Conveyors, fans, mixers and farm machines need a cheap support for a plain 30 mm shaft on a flat frame. Their builders weld frames that are never quite true, and their users work in dust and splashing water with ordinary hand tools. They need a pillow block ball bearing unit: sealed, regreasable and bolted down by two feet, usually fitted in pairs.

The fitter slides it onto a shaft that has no keyway or flat, bolts it down, lets it find its line and locks it. Once the shaft is out, a worn bearing must be replaceable while the block stays bolted to the frame.

The maker is a bearing factory. Its presses cannot shrink a narrow ring to shape, and it has nobody to bend parts over after they leave their tools.

| Need | Target or limit |
|---|---|
| Output | 200,000 a year |
| Factory cost | €5 at most |
| Shaft | 30 mm, h6 to h8 |
| Mounting (ISO 3228) | Shaft axis 42.9 mm above the frame; two M14 bolts 121 mm apart, 30 kN each; frame holes up to 1.5 mm out |
| Working load | 2 kN radial with 0.5 kN thrust either way, for 8,000 h at 1,500 r/min |
| Standing load | 10 kN toward the frame |
| Top speed | 3,000 r/min |
| Shaft out of line | 2° each way, with greasing still working |
| Greasing | Ordinary gun with a DIN 71412 coupler |
| Surroundings | Dust, splashes, -10 to 80 °C |
| Room | 175 mm long, 50 mm along the shaft, 95 mm high |
| Mass | 1.2 kg at most |

---

**What the loads ask of the balls**

At 1,500 r/min, 8,000 h is 720 million turns. The thrust is a quarter of the radial load and hardly raises the equivalent load, which stays near 2.0 kN. The bearing therefore needs a dynamic rating of 2.0 × 720^(1/3) = 17.9 kN, and a static rating above 10 kN.

Nine balls of 9.525 mm on a 46 mm pitch circle give:

- Dynamic: 1.3 × 59.9 × 9^(2/3) × 9.525^1.8 = 19.5 kN.
- Static: 14.0 × 9 × 9.525² = 11.4 kN.

Nine is also the most that can be loaded. With the inner ring pushed aside, the crescent has room for about 194° of touching balls. Nine span 191°, ten would span 215°.

**Where the 2° goes**

| Choice | Option | Verdict |
|---|---|---|
| Alignment | Rigid bearing in a plain bore | Loses: a single-row ball bearing takes only minutes of arc |
| | Two-row self-aligning bearing | Loses: the inner ring tilts past its seals. At 7.35 mm from the ball plane, 2° moves the land 0.26 mm, more than the lip's 0.2 mm stretch |
| | **Insert with a spherical outside** | Chosen: rings and seals tilt together |
| Block | Split, with a bolted cap | Loses: a joint and screws to pay for, and a break in a seat that must fit within hundredths |
| | **One piece, with loading slots** | Chosen |
| Shaft lock | Tapered sleeve and nut | Loses: a sleeve and nut cost more than two screws, and the bore must taper |
| | **Two set screws** | Chosen |

The insert takes its main sizes from ISO 9628, as other makers' inserts do: a 62 mm sphere and an inner ring 38.1 mm wide, with its rear end 15.9 mm from the ball plane.

**A seat that grips, swivels and lets go**

The seat is 61.99 mm. Seats and inserts are gauged and paired in 0.005 mm grades, so each pair is 0.005 to 0.015 mm tight. That friction holds the angle and stops the outer ring from creeping, which saves an anti-rotation pin.

To change the insert, the user swings it 90° and draws it out edgewise at the rear. The 19 mm ring passes slots 22 mm wide. The inner ring's rounded corner lies 29.6 mm from the centre and passes the 60.5 mm rear mouth, whose radius is 30.25 mm. The slots stop at the ball plane, so they leave the front half of the seat whole.

**Grease at any angle**

A 4 mm groove runs round the seat, 5 mm in front of the ball plane and clear of the slots. The outer ring's 1.5 mm hole has 1.25 mm to spare each way, about 2.3° of tilt. The hole still finds grease if the insert is turned.

An upright nipple and cap would stand 42.9 + 39 + 11.8 = 93.7 mm high, almost the whole limit. Leaning 41° to one side, they reach 84 mm.

**Keeping dirt off the balls**

Each side has two barriers. A flinger turns with the shaft, 0.4 mm clear of the outer ring's mouth. Behind it a rubber lip rubs on the ground 40.5 mm land. At 3,000 r/min it rubs at π × 0.0405 × 50 = 6.4 m/s, which nitrile rubber stands. The lip leans outward, so surplus grease lifts it.

**Feet and body**

The bolt faces stand 15.5 mm high. A pocket under each leaves an 8 mm roof, nearer the thickness of the other walls. At 27 × 24 mm, the pocket is shorter and narrower than the 28 mm washer is wide. The washer bears on about 300 mm² round the slot: 30,000 / 300 = 100 MPa, well within iron's crushing strength.

The feet are 42 mm wide but the body only 31 mm at the floor. Carrying the full width round the ring would add about 11 mm × 1,400 mm² of iron, or 0.11 kg, and use up about all the slack in mass.

**Locking a plain shaft**

Two M6 x 0.75 screws, 120° apart, push the shaft against the far side of the bore. At 4.5 N m each presses with about 4.5 / (0.2 × 0.006) = 3,750 N. Three such contacts at a friction of 0.15 resist 1.7 kN of thrust.

**How each piece is made**

| Piece | Material | Process, and what it asks |
|---|---|---|
| Housing | Cast iron, painted | Sand cast, parted in the ball plane: draft both ways, cores for pockets, bolt slots and bolt faces, 2.5 mm of stock on the soles. Soles milled, seat bored in one arc, port tapped |
| Outer ring | 100Cr6 | Forged, turned, drilled soft, hardened through, ground, raceway honed |
| Inner ring | 100Cr6 | The same, but tapped soft and hardened only under balls, seals and flingers |
| Cage half, 2 | DC01, 0.8 mm | Blanked ring pressed into waves, then trimmed and pierced, since the press cannot shrink a ring |
| Seal carrier, 2 | DC01, 0.4 mm | Drawn, then phosphated for the bond |
| Seal rubber, 2 | NBR | Moulded onto the carrier |
| Flinger, 2 | DC01, 0.5 mm | Drawn, embossed, collar sized, blackened |
| Dust cap | LDPE | Injection moulded in its closed shape, since nobody bends it over later |

At 200,000 units a year, dedicated patterns, dies and moulds pay. Cage halves, seals and flingers are the same on both sides, so each tool makes 400,000.

Bought: nine balls, nine 1.5 mm rivets, two cup-point set screws and an M6 x 1 taper grease nipple with its check ball and spring.

**Order of assembly**

1. Push the inner ring aside, feed in the balls and spread them.
2. Close both cage halves with the rivets.
3. Grease, press in the seals and flare their rims into the outer ring.
4. Press on the flingers and start the set screws.
5. Pass the insert edgewise into the housing and swing it into line.
6. Screw the nipple in through the cap's ring and close the cap.

**Against the brief**

| Target | Verdict |
|---|---|
| 200,000 a year | Processes chosen for it; line rates to be tested |
| €5 | Not costed; parts and processes must be priced before tools are ordered. Served by the one-piece casting, pressed small parts, shared sides and no pin |
| Shaft | Met once the 30 mm bore is held to +0.018/0, as h6 to h8 shafts are never over 30 mm; the model doesn't carry that tolerance yet |
| Mounting | Axis height (42.9 mm) and bolt pattern (121 mm) met. Each washer can move 2 mm outward and 3 mm inward on its flat; a hole 1.5 mm out along the slot needs no more than 1.5 mm. For errors across the slots, the block itself shifts or turns |
| Bolts at 30 kN | To be tested: estimated 85 MPa of tension in the hollow foot |
| Life | Met by calculation: (19.5 / 2.0)³ million turns is about 10,000 h |
| Thrust lock | To be tested; 1.7 kN calculated |
| 10 kN standing | Rings and balls met, at 11.4 kN. The housing's belly is to be tested |
| 3,000 r/min | Lip speed suits the rubber; heating to be tested |
| 2° | Met: grease hole fully open to 2.3° |
| Greasing | Met: DIN 71412 A head |
| Dust, splashes, temperature | Materials suit the range; sealing to be tested |
| Room | Met: 159 × 44 × 84 mm, with the insert tilted |
| Mass | About 1.1 kg at nominal sizes. The 0.1 kg left must cover the casting's oversize, so the first castings are to be weighed |
| Bearing change | Way out met: the insert leaves at the rear. Swinging the stiff insert once the shaft is out is to be tested. Open: the block needs a grade mark, to choose the spare by |

I accept these weak spots, all but the missing grade mark:

- The tight seat makes the insert stiff to swivel, an estimated 8 to 30 N m. The fitter uses the shaft as the lever.
- Pairing by grade adds gauging, and a spare insert must be of the grade that suits its seat. This stays open: the block must show its grade, and the model has no such mark yet.
- The loading slots take away the rear part of the seat at each side, so a sideways load is carried less well than a downward one.
- The flinger's press fit dishes its disc toward the seal, by an estimated 0.1 to 0.4 mm of the 0.9 mm gap.

design.py (build123d, millimetres) builds the pieces and their assembly, and ends with product, the parts list, where each made piece names the folder of its shop programs. Its other words: bodies: what moves as one, the first standing still; joins: how the copies of a body hold; joints: a tree, each at 0 in the pose drawn; holds_by: the pair that keeps a setting, or hand, or load; flexible: thin and springy; stops: copies that meet at the end of a range; couples: gears, screws, belts and cables; springs: their two ends; order: each copy with the way it comes from, and how far; show: about six seconds of the product at work; stands: false if it is held, hung or bolted down; mounted: what a wall, door or bench holds; set: formed after fitting; comes_out: pulls right out; planet: wheels on a carrier; limbs: a latch, tab or flap that bends as part of its piece; carries: the load of its use; yearly: how many are made in a year; spec: the ratings, loads, sizes and flows of such a product; turn: leaves its place by turning; aside: pushed off its place meanwhile; fills: oil, gas, sand, potting or vacuum in a vessel, not drawn; tolerances: datums, sizes and fits that matter, by piece.

FILE: design.py
"""Pillow block ball bearing unit UCP206: insert bearing UC206 in housing P206."""

from math import cos, radians, sin, sqrt, tan

from build123d import *


# Housing P206, ISO 3228
AXIS_H = 42.9
BOLT_CENTRES, SLOT_L, SLOT_W = 121, 22, 17
LENGTH, FOOT_L, FOOT_W, FOOT_H = 159, 51, 42, 13
FOOT_CORNER, FOOT_EDGE = 3, 1.2
PAD_L, PAD_H = 155, 16
BOLT_FACE_X, BOLT_FACE_L, BOLT_FACE_W, BOLT_FACE_H = 60, 33, 29, 15.5  # flat for an M14 washer, ISO 7089
BODY_W, BODY_LEAN = 31, 2  # width at the floor; both faces lean in
ARCH_R, ARCH_FLARE, ARCH_DRAFT = 39.5, 2, 4.5
ARCH_ROOT, BODY_EDGE, BODY_ROOT = 3, 1.8, 1
RELIEF_H, BELLY_BLEND = 5, 20
SEAM_H, SEAM_W = 0.3, 5
SOLE_STOCK = 2.5  # milled off the casting
WEB_W, WEB_LIFT, WEB_EDGE = 13, 1, 1.2
RECESS_D, RECESS_DRAFT, RECESS_ROOT, RECESS_EDGE = 66.5, 12, 1.5, 0.6
DRAFT = 1.5
POCKET_L, POCKET_W, POCKET_H, POCKET_VAULT, POCKET_R = 27, 24, 7.5, 7, 3  # hollow under each foot, vaulted and smaller than the washer
SEAT_W = 18
SEAT_MOUTH_D = 60.5  # at the rear, where the boring bar enters
SEAT_TIGHT, SEAT_GRADE = 0.01, 0.005  # seats and inserts are gauged and paired in grades, so that each seat grips its insert
LOADING_W, LOADING_D, LOADING_CORNER = 22, 65, 2
GREASE_OFFSET = 5  # groove and grease hole lie this far before the ball plane
GROOVE_W, GROOVE_D, WORK_TILT = 4, 64, 2  # the whole grease hole stays on the groove at this tilt
PORT_ANGLE, PORT_OFFSET, PORT_R = 41, 3, 39
PORT_FACE_D = 12  # levels the seam for the drill and the cap's ring, and bears no load

# Insert bearing UC206, ISO 9628
BORE, LAND_D, INNER_W, INNER_REAR = 30, 40.5, 38.1, 15.9
INNER_FRONT = INNER_W - INNER_REAR
INNER_EDGE = 1.2
STATIC_RATING = 11430  # N
SPHERE_D, OUTER_W, MOUTH_D, OUTER_EDGE = 62, 19, 55, 0.25
SEAT_D = SPHERE_D - SEAT_TIGHT
SHOULDER_D = 52
BALLS, BALL_D, PITCH_D = 9, 9.525, 46
RACE_R, RADIAL_PLAY = 4.95, 0.02
RACE_SHIFT = RACE_R - BALL_D / 2 - RADIAL_PLAY / 4
INNER_RACE, OUTER_RACE = PITCH_D / 2 + RACE_SHIFT, PITCH_D / 2 - RACE_SHIFT  # radii of the grooves' centres
GREASE_HOLE = 1.5
CAGE_ID, CAGE_OD, CAGE_T, CAGE_POCKET_R, CAGE_BEND = 41.4, 51.2, 0.8, 4.9, 1.2
RIVET_D, RIVET_HOLE, RIVET_HEAD_D, RIVET_HEAD_H = 1.5, 1.6, 2.6, 0.9
SEAL_Z, SEAL_GROOVE_D, SEAL_GROOVE_W, SEAL_GROOVE_R = 6.5, 56, 1.7, 0.5
SEAL_D, SEAL_W = 51.5, 1.6  # the rubber facing
LIP_SQUEEZE, LIP_RISE, LIP_BEVEL, LIP_WAIST = 0.2, 0.85, 0.4, 0.65
CARRIER_ID, CARRIER_OD, CARRIER_T = 46.5, 54.9, 0.4  # as it enters the ring's mouth
RIM_L, RIM_BEND, RIM_FLARE = 1.85, 0.6, 60  # along the middle of the carrier's strip
FLINGER_Z, FLINGER_T, FLINGER_D, FLINGER_H = 9, 0.5, 54.2, 2.2
FLINGER_TIGHT, FLINGER_BAND = 0.1, 0.05  # the collar is sized on its punch, and grips the land at both limits
RIBS = 4
RIB_ANGLE, RIB_TIP_R, RIB_W, RIB_H = 67, 25, 2.4, 0.9
THREAD_D, SCREW_PITCH, NIPPLE_PITCH = 6, 0.75, 1  # M6 x 0.75 set screws, M6 x 1 nipple
SCREW_L, SCREW_FROM_END, SCREW_ANGLE, SCREW_SPREAD = 5, 5, 54, 120
SCREW_Z = INNER_FRONT - SCREW_FROM_END
SCREW_ANGLES = (SCREW_ANGLE, SCREW_ANGLE + SCREW_SPREAD)
SCREW_KEY, SCREW_SOCKET = 3, 2.5
SCREW_CUP_D, SCREW_CLEAR = 3, 0.1  # the cup points stand back from the bore

# Grease nipple DIN 71412 A, and its cap
NIPPLE_SHANK, NIPPLE_AF, NIPPLE_HEX_H, NIPPLE_H = 5.5, 7, 3, 10
NIPPLE_TAPER, NIPPLE_GAUGE = 1 / 16, 2  # DIN 158 taper thread, at size this far under the hexagon
NIPPLE_LIFT = NIPPLE_GAUGE - NIPPLE_PITCH  # the taper is tight one turn further in, and leaves the cap's ring unloaded under the hexagon
NIPPLE_HEAD_D, NIPPLE_HEAD_Z, NIPPLE_BAND, NIPPLE_NECK_D, NIPPLE_TIP_D = 6.5, 7.5, 1.2, 5, 4.4
NIPPLE_MOUTH, NIPPLE_BORE, NIPPLE_LIP = 2, 2.7, 0.5
CHECK_D, CHECK_LIFT, CHECK_SPRING_D, CHECK_WIRE = 2.5, 1, 2.4, 0.3
CHECK_Z = NIPPLE_H - NIPPLE_LIP - sqrt(CHECK_D**2 - NIPPLE_MOUTH**2) / 2
CHECK_SPRING_Z = NIPPLE_LIP - NIPPLE_SHANK
CHECK_SPRING_L = CHECK_Z - CHECK_SPRING_Z - sqrt(CHECK_D**2 - (CHECK_SPRING_D - 2 * CHECK_WIRE) ** 2) / 2
CAP_WALL = 0.8  # thinnest wall that fills
CAP_BORE, CAP_MOUTH, CAP_BEAD_D, CAP_RAMP = 6.5, 6.6, 6.3, 1  # the bead closes under the head, with a shallow ramp each way
CAP_TOP_D, CAP_RING_D, CAP_NECK = 8.2, 9.5, 0.6
TETHER_W, TETHER_X, TETHER_BLEND = 2, 5.2, 0.5  # long enough for the cup to lift straight off
TAIL_L, TAIL_RISE, TAIL_TIP = 13.5, 15, 0.7
CAP_H = NIPPLE_LIFT + NIPPLE_H + CAP_WALL
CAP_TURN = -98

INSERT = Location((0, 0, AXIS_H), (90, 0, 0))  # z along the shaft, toward the set screws
PORT = Location((0, -PORT_OFFSET, AXIS_H), (0, PORT_ANGLE, 0)) * Pos(0, 0, PORT_R)
NIPPLE = PORT * Pos(0, 0, NIPPLE_LIFT)
CAP = PORT * Rot(0, 0, CAP_TURN)
SCREWS = [Rot(0, 0, angle) * Location((BORE / 2 + SCREW_CLEAR + SCREW_L, 0, SCREW_Z), (0, 90, 0)) for angle in SCREW_ANGLES]
BALL_PLACES = [INSERT * place for place in PolarLocations(PITCH_D / 2, BALLS)]
RIVETS = list(PolarLocations(PITCH_D / 2, BALLS, 180 / BALLS))
STANDING = (Align.CENTER, Align.CENTER, Align.MIN)
HANGING = (Align.CENTER, Align.CENTER, Align.MAX)


def make_casting():
    """The housing's outer form, parted in the ball plane."""
    with BuildPart() as casting:
        with BuildSketch(Plane.XZ) as outline:  # arch and belly
            with Locations((0, AXIS_H)):
                Circle(ARCH_R)
            flank_h = AXIS_H + ARCH_R * sin(radians(ARCH_FLARE)) - RELIEF_H
            flank_x = ARCH_R * cos(radians(ARCH_FLARE)) + flank_h * tan(radians(ARCH_FLARE))
            with Locations((0, RELIEF_H)):
                Trapezoid(2 * flank_x, flank_h, 90 - ARCH_FLARE, align=(Align.CENTER, Align.MIN))
            fillet([v for v in outline.vertices() if abs(v.X) < ARCH_R / 2], BELLY_BLEND)
        arch = extrude(amount=BODY_W / 2)
        draft(arch.faces().filter_by(Axis.Y, reverse=True), Plane.XZ, ARCH_DRAFT)
        with BuildSketch(Plane.XZ):  # bolt pads
            with Locations((0, PAD_H)):
                Rectangle(LENGTH, PAD_H / 2, align=(Align.CENTER, Align.MAX))
        extrude(amount=BODY_W / 2, taper=DRAFT)
        with BuildSketch():  # leaning faces and round pad ends
            SlotOverall(PAD_L, BODY_W)
        extrude(amount=2 * AXIS_H, taper=BODY_LEAN, mode=Mode.INTERSECT)
        on_pad = casting.edges().filter_by_position(Axis.Z, PAD_H - 1, PAD_H)
        fillet([e for e in on_pad if abs((e % 0.5).Y) > 0.9], ARCH_ROOT)
        rim = casting.edges().filter_by_position(Axis.Y, -BODY_W, -BODY_W / 3)
        fillet([e for e in rim if e.center().Z > FOOT_H or abs(e.center().X) < ARCH_R / 2], BODY_EDGE)
        with BuildSketch(Plane.XZ):  # web between the feet
            with Locations((0, WEB_LIFT)):
                Rectangle(RECESS_D, RELIEF_H, align=(Align.CENTER, Align.MIN))
        extrude(amount=WEB_W / 2, taper=DRAFT)
        fillet([e for e in casting.edges() if abs(e.center().Y + WEB_W / 2) < 0.01 and abs(e.center().X) < 1], WEB_EDGE)

        with BuildPart() as feet:
            with BuildSketch(Plane.XZ):
                with Locations((0, -SOLE_STOCK)), GridLocations(LENGTH - FOOT_L, 0, 2, 1):
                    Rectangle(FOOT_L, FOOT_H + SOLE_STOCK, align=(Align.CENTER, Align.MIN))
            extrude(amount=FOOT_W / 2, taper=DRAFT)
            fillet(feet.edges().group_by(Axis.Y)[0].group_by(Axis.Z)[1], FOOT_CORNER)
            fillet([e for e in feet.edges() if e.center().Y < -1 and e.center().Z > FOOT_H - 1], FOOT_EDGE)
        on_feet = casting.edges().filter_by_position(Axis.Z, FOOT_H - 0.5, FOOT_H).filter_by_position(Axis.Y, -BODY_W / 2, -1)
        fillet([e for e in on_feet if ARCH_R < abs(e.center().X) < PAD_L / 2], BODY_ROOT)

        with Locations(INSERT):  # parting seam along the crown
            Cone(ARCH_R + SEAM_H, ARCH_R - SEAM_H, SEAM_W / 2, align=STANDING)
        with BuildSketch(Plane.XY.offset(AXIS_H)) as recess:
            flare = BODY_W * tan(radians(RECESS_DRAFT))
            with Locations((0, -SEAT_W / 2)):
                Polygon((0, 0), (0, -BODY_W), (RECESS_D / 2 + flare, -BODY_W), (RECESS_D / 2, 0), align=None)
            fillet(recess.vertices().group_by(Axis.Y)[-1].sort_by(Axis.X)[-1], RECESS_ROOT)
        revolve(axis=Axis((0, 0, AXIS_H), (0, 1, 0)), mode=Mode.SUBTRACT)
        fillet(casting.edges(Select.NEW).filter_by(GeomType.ELLIPSE), RECESS_EDGE)
        mirror(about=Plane.XZ)
    return casting.part


def make_bolt_face(height):
    """What lies over the right bolt's flat face, or under it if the height is negative."""
    with BuildPart() as column:
        with BuildSketch(Plane.XY.offset(BOLT_FACE_H)), Locations((BOLT_FACE_X, 0)):
            SlotOverall(BOLT_FACE_L, BOLT_FACE_W)
        extrude(amount=height)
    return column.part


def make_foot_hollow():
    """The pocket under the right foot, the slot for an M14 bolt, and the room over its flat face."""
    with BuildPart() as hollow:
        with Locations((BOLT_CENTRES / 2, 0)):
            Box(POCKET_L, POCKET_W, 2 * POCKET_H)
        fillet(hollow.edges().filter_by(Axis.X), POCKET_VAULT)
        fillet(hollow.faces().filter_by(Axis.X).edges(), POCKET_R)
        with BuildSketch(), Locations((BOLT_CENTRES / 2, 0)):
            SlotOverall(SLOT_L, SLOT_W)
        extrude(amount=PAD_H)
        add(make_bolt_face(BODY_EDGE))
    return hollow.part


def make_loading_slots():
    """The way by which the insert enters edgewise from the rear."""
    with BuildPart() as slots:
        with BuildSketch(Plane((0, 0, AXIS_H), x_dir=(1, 0, 0), z_dir=(0, 1, 0))) as outline:
            Circle(LOADING_D / 2)
            Rectangle(2 * ARCH_R, LOADING_W, mode=Mode.INTERSECT)
            fillet([v for v in outline.vertices() if abs(v.Y) > 1], LOADING_CORNER)
        extrude(amount=BODY_W / 2)
        draft(slots.faces().filter_by(Axis.Y, reverse=True), Plane.XZ, DRAFT)
        fillet(slots.edges().group_by(Axis.Y)[0], RECESS_ROOT)
    return slots.part


def make_housing():
    with BuildPart() as housing:
        add(make_casting())
        split(bisect_by=Plane.XY)
        boss, hollow = make_bolt_face(-BODY_EDGE), make_foot_hollow()
        with PolarLocations(0, 2):
            add(boss)
            add(hollow, mode=Mode.SUBTRACT)
        with Locations(INSERT):
            Sphere(SEAT_D / 2, mode=Mode.SUBTRACT)
            Cylinder(SEAT_MOUTH_D / 2, SEAT_W, align=HANGING, mode=Mode.SUBTRACT)
            with Locations((0, 0, GREASE_OFFSET)):
                Cylinder(GROOVE_D / 2, GROOVE_W, mode=Mode.SUBTRACT)
        add(make_loading_slots(), mode=Mode.SUBTRACT)
        with Locations(PORT):
            Cylinder(PORT_FACE_D / 2, NIPPLE_H, align=STANDING, mode=Mode.SUBTRACT)
            Hole(THREAD_D / 2, PORT_R - SHOULDER_D / 2)
    return housing.part


def make_outer_ring():
    with BuildPart() as ring:
        with BuildSketch(Plane.XZ) as section:
            Circle(SPHERE_D / 2)
            Rectangle(2 * SPHERE_D, OUTER_W, mode=Mode.INTERSECT)
            Rectangle(SHOULDER_D, OUTER_W, mode=Mode.SUBTRACT)
            with GridLocations(0, 2 * SEAL_Z + SEAL_GROOVE_W, 1, 2):
                Rectangle(SEAL_GROOVE_D, SEAL_GROOVE_W, mode=Mode.SUBTRACT)
            with GridLocations(0, OUTER_W, 1, 2):
                Rectangle(MOUTH_D, OUTER_W - 2 * SEAL_Z, mode=Mode.SUBTRACT)
            with Locations((OUTER_RACE, 0)):
                Circle(RACE_R, mode=Mode.SUBTRACT)
            split(bisect_by=Plane.YZ)
            fillet([v for v in section.vertices() if abs(v.X - SEAL_GROOVE_D / 2) < 0.01], SEAL_GROOVE_R)
            chamfer([v for v in section.vertices() if abs(v.Y) > OUTER_W / 2 - 0.01], OUTER_EDGE)
        revolve()
        with BuildSketch(Plane.XZ), Locations((0, GREASE_OFFSET)):
            Circle(GREASE_HOLE / 2)
        extrude(amount=-SPHERE_D / 2, mode=Mode.SUBTRACT)
    return ring.part


def make_inner_ring():
    with BuildPart() as ring:
        with BuildSketch(Plane.XZ), Locations((BORE / 2, -INNER_REAR)):
            RectangleRounded((LAND_D - BORE) / 2, INNER_W, INNER_EDGE, align=Align.MIN)
        revolve()
        Torus(INNER_RACE, RACE_R, mode=Mode.SUBTRACT)
        with Locations(*SCREWS):
            Hole(THREAD_D / 2, BORE / 2)
    return ring.part


def make_cage_form(skin):
    """The wave that one side of the ribbon follows: skin is 0 toward the balls, the strip's thickness outside."""
    with BuildPart() as form:
        Cylinder(PITCH_D / 2 + BALL_D, BALL_D, align=HANGING)
        with Locations((0, 0, -skin)), PolarLocations(PITCH_D / 2, BALLS):
            Sphere(CAGE_POCKET_R + skin)
        flat = form.faces().filter_by(Axis.Z).sort_by(Axis.Z)[-1]
        fillet(flat.inner_wires().edges(), CAGE_BEND + CAGE_T - skin)
    return Pos(0, 0, skin) * form.part


def make_cage_half():
    """A wavy ribbon: a spherical pocket over each ball, and a rivet flat between each two."""
    with BuildPart() as cage:
        with BuildSketch():
            Circle(CAGE_OD / 2)
            Circle(CAGE_ID / 2, mode=Mode.SUBTRACT)
            with Locations(*RIVETS):
                Circle(RIVET_HOLE / 2, mode=Mode.SUBTRACT)
        extrude(amount=BALL_D)
        add(make_cage_form(CAGE_T), mode=Mode.INTERSECT)
        add(make_cage_form(0), mode=Mode.SUBTRACT)
    return cage.part


def make_seal_carrier(rim_angle=RIM_FLARE):
    """A washer whose upright rim is flared into the outer ring's groove, where it wedges the washer on the shoulder."""
    with BuildPart() as carrier:
        with BuildSketch(Plane.XZ):
            with BuildLine():
                flat = Line((CARRIER_ID / 2, CARRIER_T / 2), ((CARRIER_OD - CARRIER_T) / 2 - RIM_BEND, CARRIER_T / 2))
                bend = JernArc(flat @ 1, flat % 1, RIM_BEND, rim_angle)
                PolarLine(bend @ 1, RIM_L - bend.length, rim_angle)
            trace(line_width=CARRIER_T)
        revolve()
    return carrier.part


def make_seal_rubber():
    """A facing on the carrier, with an even lip that leans outward, so that surplus grease lifts it."""
    lip, root, rim = LAND_D / 2 - LIP_SQUEEZE, CARRIER_ID / 2, SEAL_D / 2
    with BuildPart() as rubber:
        with BuildSketch(Plane.XZ):
            Polygon((root, 0), (root, CARRIER_T), (rim, CARRIER_T), (rim, SEAL_W), (root, SEAL_W),
                    (root - LIP_BEVEL, SEAL_W - LIP_WAIST), (lip + LIP_BEVEL, SEAL_W), (lip, LIP_RISE), align=None)
        revolve()
    return rubber.part


def make_flinger_form(skin):
    """The cup and ribs that one side of the flinger follows: skin is 0 toward the seal, the strip's thickness outside."""
    bore = (LAND_D - FLINGER_TIGHT) / 2
    with BuildPart() as rib:
        with BuildSketch(Plane.YZ.offset(bore - FLINGER_T)):
            Polygon((-RIB_W, -RIB_H), (RIB_W, -RIB_H), (0, RIB_H), align=None)
            offset(amount=skin - FLINGER_T, kind=Kind.INTERSECTION)
        ridge = Vector(RIB_TIP_R - bore + FLINGER_T, 0, -RIB_H)
        extrude(amount=ridge.length, dir=ridge.normalized())
    with BuildPart() as form:
        Cylinder(FLINGER_D / 2 + 5, 10, align=HANGING)
        Cylinder(bore + skin, FLINGER_H + 2 * FLINGER_T, align=STANDING)
        root, top = form.edges().filter_by(GeomType.CIRCLE).group_by(SortBy.RADIUS)[0].sort_by(Axis.Z)
        fillet(root, 2 * FLINGER_T - skin)
        fillet(top, 2 * FLINGER_T + skin)
        with Locations((0, 0, FLINGER_T - skin)), PolarLocations(0, RIBS, RIB_ANGLE):
            add(rib.part)
    return Pos(0, 0, skin) * form.part


def make_flinger():
    """A disc with a drawn collar that grips the land, and pointed ribs embossed between the two."""
    with BuildPart() as flinger:
        Cylinder(FLINGER_D / 2, FLINGER_H, align=STANDING)
        add(make_flinger_form(FLINGER_T), mode=Mode.INTERSECT)
        add(make_flinger_form(0), mode=Mode.SUBTRACT)
    return flinger.part


def make_cap_hollow():
    """The ring's hole and the cup's inside."""
    r, head, top = CAP_BORE / 2, NIPPLE_LIFT + NIPPLE_HEAD_Z, CAP_H - CAP_WALL
    bead = head - NIPPLE_BAND - CAP_RAMP
    with BuildPart() as hollow:
        with BuildSketch(Plane.XZ):
            Polygon((0, 0), (CAP_MOUTH / 2, 0), (r, bead - CAP_RAMP), (CAP_BEAD_D / 2, bead), (r, bead + CAP_RAMP), (r, head),
                    (r - CAP_NECK, top), (0, top), align=None)
        revolve()
    return hollow.part


def make_dust_cap():
    """A cup with a rim, tethered by an even strap to a ring with a tail."""
    r, mouth, head = CAP_BORE / 2 + CAP_WALL, NIPPLE_LIFT + NIPPLE_HEX_H, NIPPLE_LIFT + NIPPLE_HEAD_Z
    with BuildPart() as cap:
        Cylinder(CAP_RING_D / 2, CAP_WALL, align=STANDING)
        with BuildSketch(Location((-r, 0, 0), (0, TAIL_RISE, 90))) as tail:
            Trapezoid(1.5 * TETHER_W, TAIL_L - r, 85, align=(Align.CENTER, Align.MIN))
            fillet(tail.vertices().group_by(Axis.Y)[-1], TAIL_TIP)
        extrude(amount=CAP_WALL)
        with BuildSketch(Plane.XZ), Locations((0, CAP_H / 2)):  # the tether is moulded in its curve
            SlotCenterToCenter(2 * TETHER_X, CAP_H)
            SlotCenterToCenter(2 * TETHER_X, CAP_H - 2 * CAP_WALL, mode=Mode.SUBTRACT)
            split(bisect_by=Plane.YZ)
        extrude(amount=TETHER_W / 2, both=True)
        with BuildSketch(Plane.XZ):
            Polygon((0, mouth), (r, mouth), (r, head), (r - CAP_NECK, CAP_H), (0, CAP_H), align=None)
        revolve()
        with Locations((0, 0, CAP_H)):
            Cylinder(CAP_TOP_D / 2, CAP_WALL, align=HANGING)
        roots = cap.edges().filter_by(Axis.Z).filter_by_position(Axis.X, 1, CAP_RING_D / 2)
        fillet([e for e in roots if abs(e.center().Y) > TETHER_W / 4], TETHER_BLEND)
        add(make_cap_hollow(), mode=Mode.SUBTRACT)
    return cap.part


def make_grease_nipple():
    head, neck, z = NIPPLE_HEAD_D / 2, NIPPLE_NECK_D / 2, NIPPLE_HEAD_Z
    with BuildPart() as nipple:
        Cylinder(NIPPLE_AF / 2 + 0.5, NIPPLE_HEX_H, align=STANDING)
        chamfer(nipple.edges().filter_by(GeomType.CIRCLE), 0.4)
        with BuildSketch():
            RegularPolygon(NIPPLE_AF / 2, 6, major_radius=False)
        extrude(amount=NIPPLE_HEX_H, mode=Mode.INTERSECT)
        root = THREAD_D + NIPPLE_TAPER * NIPPLE_GAUGE
        Cone((root - NIPPLE_TAPER * NIPPLE_SHANK) / 2, root / 2, NIPPLE_SHANK, align=HANGING)
        with BuildSketch(Plane.XZ):
            Polygon((0, NIPPLE_HEX_H), (THREAD_D / 2, NIPPLE_HEX_H), (neck, z - 3), (neck, z - 2.3), (head, z - NIPPLE_BAND), (head, z),
                    (NIPPLE_TIP_D / 2, NIPPLE_H), (0, NIPPLE_H), align=None)
        revolve()
        Hole(NIPPLE_MOUTH / 2)
        with Locations((0, 0, NIPPLE_H - NIPPLE_LIP)):
            Cylinder(NIPPLE_BORE / 2, NIPPLE_H + NIPPLE_SHANK - 2 * NIPPLE_LIP, align=HANGING, mode=Mode.SUBTRACT)
    return nipple.part


def make_nipple_ball():
    with BuildPart() as ball:
        Sphere(CHECK_D / 2)
    return ball.part


def make_nipple_spring():
    with BuildPart() as spring:
        Cylinder(CHECK_SPRING_D / 2, CHECK_SPRING_L, align=STANDING)
        Hole(CHECK_SPRING_D / 2 - CHECK_WIRE)
    return spring.part


def make_ball():
    with BuildPart() as ball:
        Sphere(BALL_D / 2)
    return ball.part


def make_rivet():
    with BuildPart() as rivet:
        with BuildSketch(Plane.XZ):
            with BuildLine():
                Polyline((0, RIVET_HEAD_H), (0, -CAGE_T), (RIVET_D / 2, -CAGE_T), (RIVET_D / 2, 0), (RIVET_HEAD_D / 2, 0))
                TangentArc((0, RIVET_HEAD_H), (RIVET_HEAD_D / 2, 0), tangent=(1, 0))
            make_face()
        revolve()
        mirror(about=Plane.XY.offset(-CAGE_T))
    return rivet.part


def make_set_screw():
    with BuildPart() as screw:
        Cylinder(THREAD_D / 2, SCREW_L, align=HANGING)
        point = screw.faces().sort_by(Axis.Z)[0]
        chamfer(point.edges(), (THREAD_D - SCREW_CUP_D) / 2 - 0.1, angle=30, reference=point)  # the 120 degree point of short screws, ISO 4029
        with Locations((0, 0, -SCREW_L)):
            Cone(SCREW_CUP_D / 2, 0, SCREW_CUP_D / 2 * tan(radians(30)), align=STANDING, mode=Mode.SUBTRACT)
        with BuildSketch():
            RegularPolygon(SCREW_KEY / 2, 6, major_radius=False)
        extrude(amount=-SCREW_SOCKET, mode=Mode.SUBTRACT)
    return screw.part


if __name__ == "__main__":
    ball, cage_half, rivet, set_screw = make_ball(), make_cage_half(), make_rivet(), make_set_screw()
    seal_carrier, seal_rubber, flinger = make_seal_carrier(), make_seal_rubber(), make_flinger()
    sides = (INSERT, INSERT * Rot(180, 0, 0))
    assembly = Compound(children=[
        Location() * make_housing(),  # Housing-1
        INSERT * make_outer_ring(),  # Outer ring-1
        INSERT * make_inner_ring(),  # Inner ring-1
        *[place * ball for place in BALL_PLACES],  # Ball
        *[side * cage_half for side in sides],  # Cage half
        *[INSERT * place * Pos(0, 0, CAGE_T) * rivet for place in RIVETS],  # Rivet
        *[side * Pos(0, 0, SEAL_Z) * seal_carrier for side in sides],  # Seal carrier
        *[side * Pos(0, 0, SEAL_Z) * seal_rubber for side in sides],  # Seal rubber
        *[side * Pos(0, 0, FLINGER_Z) * flinger for side in sides],  # Flinger
        *[INSERT * place * set_screw for place in SCREWS],  # Set screw
        NIPPLE * make_grease_nipple(),  # Grease nipple-1
        NIPPLE * Pos(0, 0, CHECK_Z) * make_nipple_ball(),  # Nipple ball-1
        NIPPLE * Pos(0, 0, CHECK_SPRING_Z) * make_nipple_spring(),  # Nipple spring-1
        CAP * make_dust_cap(),  # Dust cap-1
    ])

centre, front, rear = [0, 0, AXIS_H], [0, -1, 0], [0, 1, 0]
port_way = PORT.z_axis.direction
balls = [f"Ball-{n + 1}" for n in range(BALLS)]
rivets = [f"Rivet-{n + 1}" for n in range(BALLS)]
screws = {n: (INSERT * place).z_axis for n, place in enumerate(SCREWS, 1)}
thread = {"male": True, "d": THREAD_D, "from": [0, 0, 0]}
nipple = {"bought": "grease nipple DIN 71412 A M6x1 taper with sprung ball check", "material": "steel", "finish": "zinc steel"}
ways = {1: front, 2: rear}

product = {
    "name": "Pillow block ball bearing unit UCP206",
    "yearly": 200000,
    "pieces": {
        "Housing": {"folder": "housing", "material": "cast iron", "finish": "#3b434b paint"},
        "Outer ring": {"folder": "outer_ring", "material": "bearing steel 100Cr6", "finish": "steel"},
        "Inner ring": {"folder": "inner_ring", "material": "bearing steel 100Cr6", "finish": "steel"},
        "Cage half": {"folder": "cage_half", "material": "steel DC01", "finish": "steel"},
        "Seal carrier": {"folder": "seal_carrier", "material": "steel DC01", "finish": "phosphated steel", "set": True},
        "Seal rubber": {"folder": "seal_rubber", "material": "rubber NBR", "finish": "black rubber"},
        "Flinger": {"folder": "flinger", "material": "steel DC01", "finish": "blackened steel"},
        "Dust cap": {"folder": "dust_cap", "material": "LDPE", "finish": "#089a30 plastic", "flexible": True},
        "Ball": {"bought": f"BALL {BALL_D}"},
        "Rivet": {"bought": f"RIVET {RIVET_D}x{2 * CAGE_T}"},  # named as set, by its grip; its shank is 3.5 long before the second head is upset
        "Set screw": {"bought": f"cup point set screw M{THREAD_D}x{SCREW_PITCH}x{SCREW_L} 45H", "material": "steel", "finish": "blackened steel",
                      "threads": [{**thread, "pitch": SCREW_PITCH, "to": [0, 0, -SCREW_L]}]},
        "Grease nipple": {**nipple, "threads": [{**thread, "pitch": NIPPLE_PITCH, "to": [0, 0, -NIPPLE_SHANK]}]},
        "Nipple ball": nipple,
        "Nipple spring": nipple,
    },
    "tolerances": {"Flinger": {"features": [{"at": [(LAND_D - FLINGER_TIGHT) / 2, 0, FLINGER_H - FLINGER_T], "size": [-FLINGER_BAND, FLINGER_BAND]}]}},
    "bodies": {
        "housing": ["Housing-1", "Grease nipple-1", "Nipple spring-1", "Dust cap-1"],
        "check ball": ["Nipple ball-1"],
        "outer ring": ["Outer ring-1", "Seal carrier-1", "Seal carrier-2", "Seal rubber-1", "Seal rubber-2"],
        "inner ring": ["Inner ring-1", "Flinger-1", "Flinger-2"],
        "cage": ["Cage half-1", "Cage half-2", *rivets],
        **{ball.lower(): [ball] for ball in balls},
        **{f"set screw {n}": [f"Set screw-{n}"] for n in screws},
    },
    "joins": [
        *[[f"Seal rubber-{n}", f"Seal carrier-{n}", "overmould"] for n in ways],
        *[[f"Seal carrier-{n}", "Outer ring-1", "crimp"] for n in ways],
        *[[rivet, "Cage half-2", "stake"] for rivet in rivets],
        *[[f"Flinger-{n}", "Inner ring-1", "press"] for n in ways],
    ],
    "joints": [
        # the whole swing, without a shaft; at work the insert tilts by WORK_TILT
        {"name": "align", "type": "ball", "on": "housing", "moves": "outer ring", "at": centre, "axis": front,
         "range": {"tilt": [-90, 90], "lean": [-90, 90], "turn": [-180, 180]}, "holds_by": ["Outer ring-1", "Housing-1"]},
        {"name": "shaft", "type": "hinge", "on": "outer ring", "moves": "inner ring", "at": centre, "axis": front},
        {"name": "cage", "type": "hinge", "on": "outer ring", "moves": "cage", "at": centre, "axis": front},
        *[{"name": ball.lower(), "type": "hinge", "on": "cage", "moves": ball.lower(), "at": place.position, "axis": front}
          for ball, place in zip(balls, BALL_PLACES)],
        *[{"name": f"lock {n}", "type": "screw", "on": "inner ring", "moves": f"set screw {n}", "at": axis.position, "axis": -axis.direction,
           "pitch": SCREW_PITCH, "range": [-2880, 180], "comes_out": True} for n, axis in screws.items()],
        {"name": "check", "type": "slide", "on": "housing", "moves": "check ball", "at": NIPPLE.position + port_way * CHECK_Z, "axis": -port_way,
         "range": [0, CHECK_LIFT], "holds_by": "load"},
    ],
    "stops": [{"joint": "check", "at": 0, "between": ["Nipple ball-1", "Grease nipple-1"]}],
    "springs": [{"copy": "Nipple spring-1", "from": ["housing", NIPPLE.position + port_way * CHECK_SPRING_Z],
                 "to": ["check ball", NIPPLE.position + port_way * (CHECK_SPRING_Z + CHECK_SPRING_L)]}],
    "limbs": [{"name": "cap", "of": "Dust cap-1", "box": [[-CAP_H, -CAP_H, NIPPLE_HEX_H + CAP_WALL], [CAP_H, CAP_H, CAP_H + 1]],
               "at": (CAP * Pos(TETHER_X + (CAP_H - CAP_WALL) / 2, 0, CAP_H / 2)).position, "axis": CAP.y_axis.direction, "range": [0, 150]}],
    "couples": [
        {"follows": "cage", "drive": "shaft", "ratio": (1 - BALL_D / PITCH_D) / 2, "between": ["Ball-1", "Inner ring-1"], "friction": True, "planet": True},
        *[{"follows": ball.lower(), "drive": "shaft", "ratio": (BALL_D / PITCH_D - PITCH_D / BALL_D) / 2, "between": [ball, "Inner ring-1"],
           "friction": True, "planet": True} for ball in balls],
    ],
    "order": [
        *[{"group": f"seal {n}", "steps": [{"put": [f"Seal carrier-{n}"]}, {"put": [f"Seal rubber-{n}"], "from": way, "travel": 5}]} for n, way in ways.items()],
        {"group": "insert", "steps": [
            {"put": ["Outer ring-1"]},
            {"put": ["Inner ring-1"], "from": front, "travel": 40},
            # the balls enter at the wide side while the inner ring lies off centre
            *[{"put": [ball], "turn": {"at": centre, "axis": front, "angle": (180 - 360 * n / BALLS) % 360 - 180},
               "aside": {"Inner ring-1": [-5, 0, 0]}, "path": [[-2.3, 0, 0], [0, -40, 0]]}
              for n, ball in sorted(enumerate(balls), key=lambda b: abs(b[0] - BALLS / 2))],
            *[{"put": [f"Cage half-{n}"], "from": way, "travel": 30} for n, way in ways.items()],
            {"put": rivets, "from": front, "travel": 30},  # each goes in with one head, and the other is then upset
            *[{"put": [f"@seal {n}"], "from": way, "travel": 20} for n, way in ways.items()],  # each rim is then flared
            # the sleeve that presses each flinger on stops on the inner ring's end face
            *[{"put": [f"Flinger-{n}"], "from": way, "travel": 20} for n, way in ways.items()],
            *[{"put": [f"Set screw-{n}"], "from": axis.direction, "travel": 20} for n, axis in screws.items()],
        ]},
        # the cap's ring goes on over the thread while its cup is bent aside; the cup then snaps onto the head
        {"group": "nipple", "steps": [{"put": ["Grease nipple-1", "Nipple ball-1", "Nipple spring-1"]}, {"put": ["Dust cap-1"], "from": -port_way, "travel": 20}]},
        {"put": ["Housing-1"]},
        {"put": ["@insert"], "turn": {"at": centre, "axis": [1, 0, 0], "angle": -90}, "from": rear, "travel": 60},
        {"put": ["@nipple"], "from": port_way, "travel": 15},
    ],
    "show": [
        {"move": {"align.tilt": WORK_TILT}, "seconds": 0.6},
        {"move": {"align.tilt": -WORK_TILT}, "seconds": 0.8},
        {"move": {"align.tilt": 0}, "seconds": 0.5},
        {"move": {"lock 1": 180, "lock 2": 180}, "seconds": 0.8},
        {"move": {"shaft": 1080}, "seconds": 3, "steady": True},
        {"move": {"cap": 150}, "seconds": 0.6},
        {"move": {"check": CHECK_LIFT}, "seconds": 0.3},
    ],
    "carries": [{"on": ["Inner ring-1"], "newtons": STATIC_RATING}],
    "fills": [{"in": "Outer ring-1", "of": "lithium grease", "litres": 0.004}],
    "stands": False,
    "mounted": ["Housing-1"],
    "spec": {
        "size": [LENGTH, None, None],
        "grams": 1100,
        "mates": [["Housing-1", "UCP 206"]],
        "loads": [{"on": "Inner ring-1", "newtons": STATIC_RATING, "way": [0, 0, -1], "at": centre},
                  *[{"joint": f"lock {n}", "newton_metres": 4.5} for n in screws]],
        "flows": [{"of": "grease", "bar": 5, "in": NIPPLE.position + port_way * (NIPPLE_H + 0.1), "out": [0, -GREASE_OFFSET, AXIS_H + SHOULDER_D / 2 - 0.4],
                   "open": {"check": CHECK_LIFT, "align.tilt": tilt}, "shut": {"check": 0}} for tilt in (0, WORK_TILT, -WORK_TILT)],
    },
}
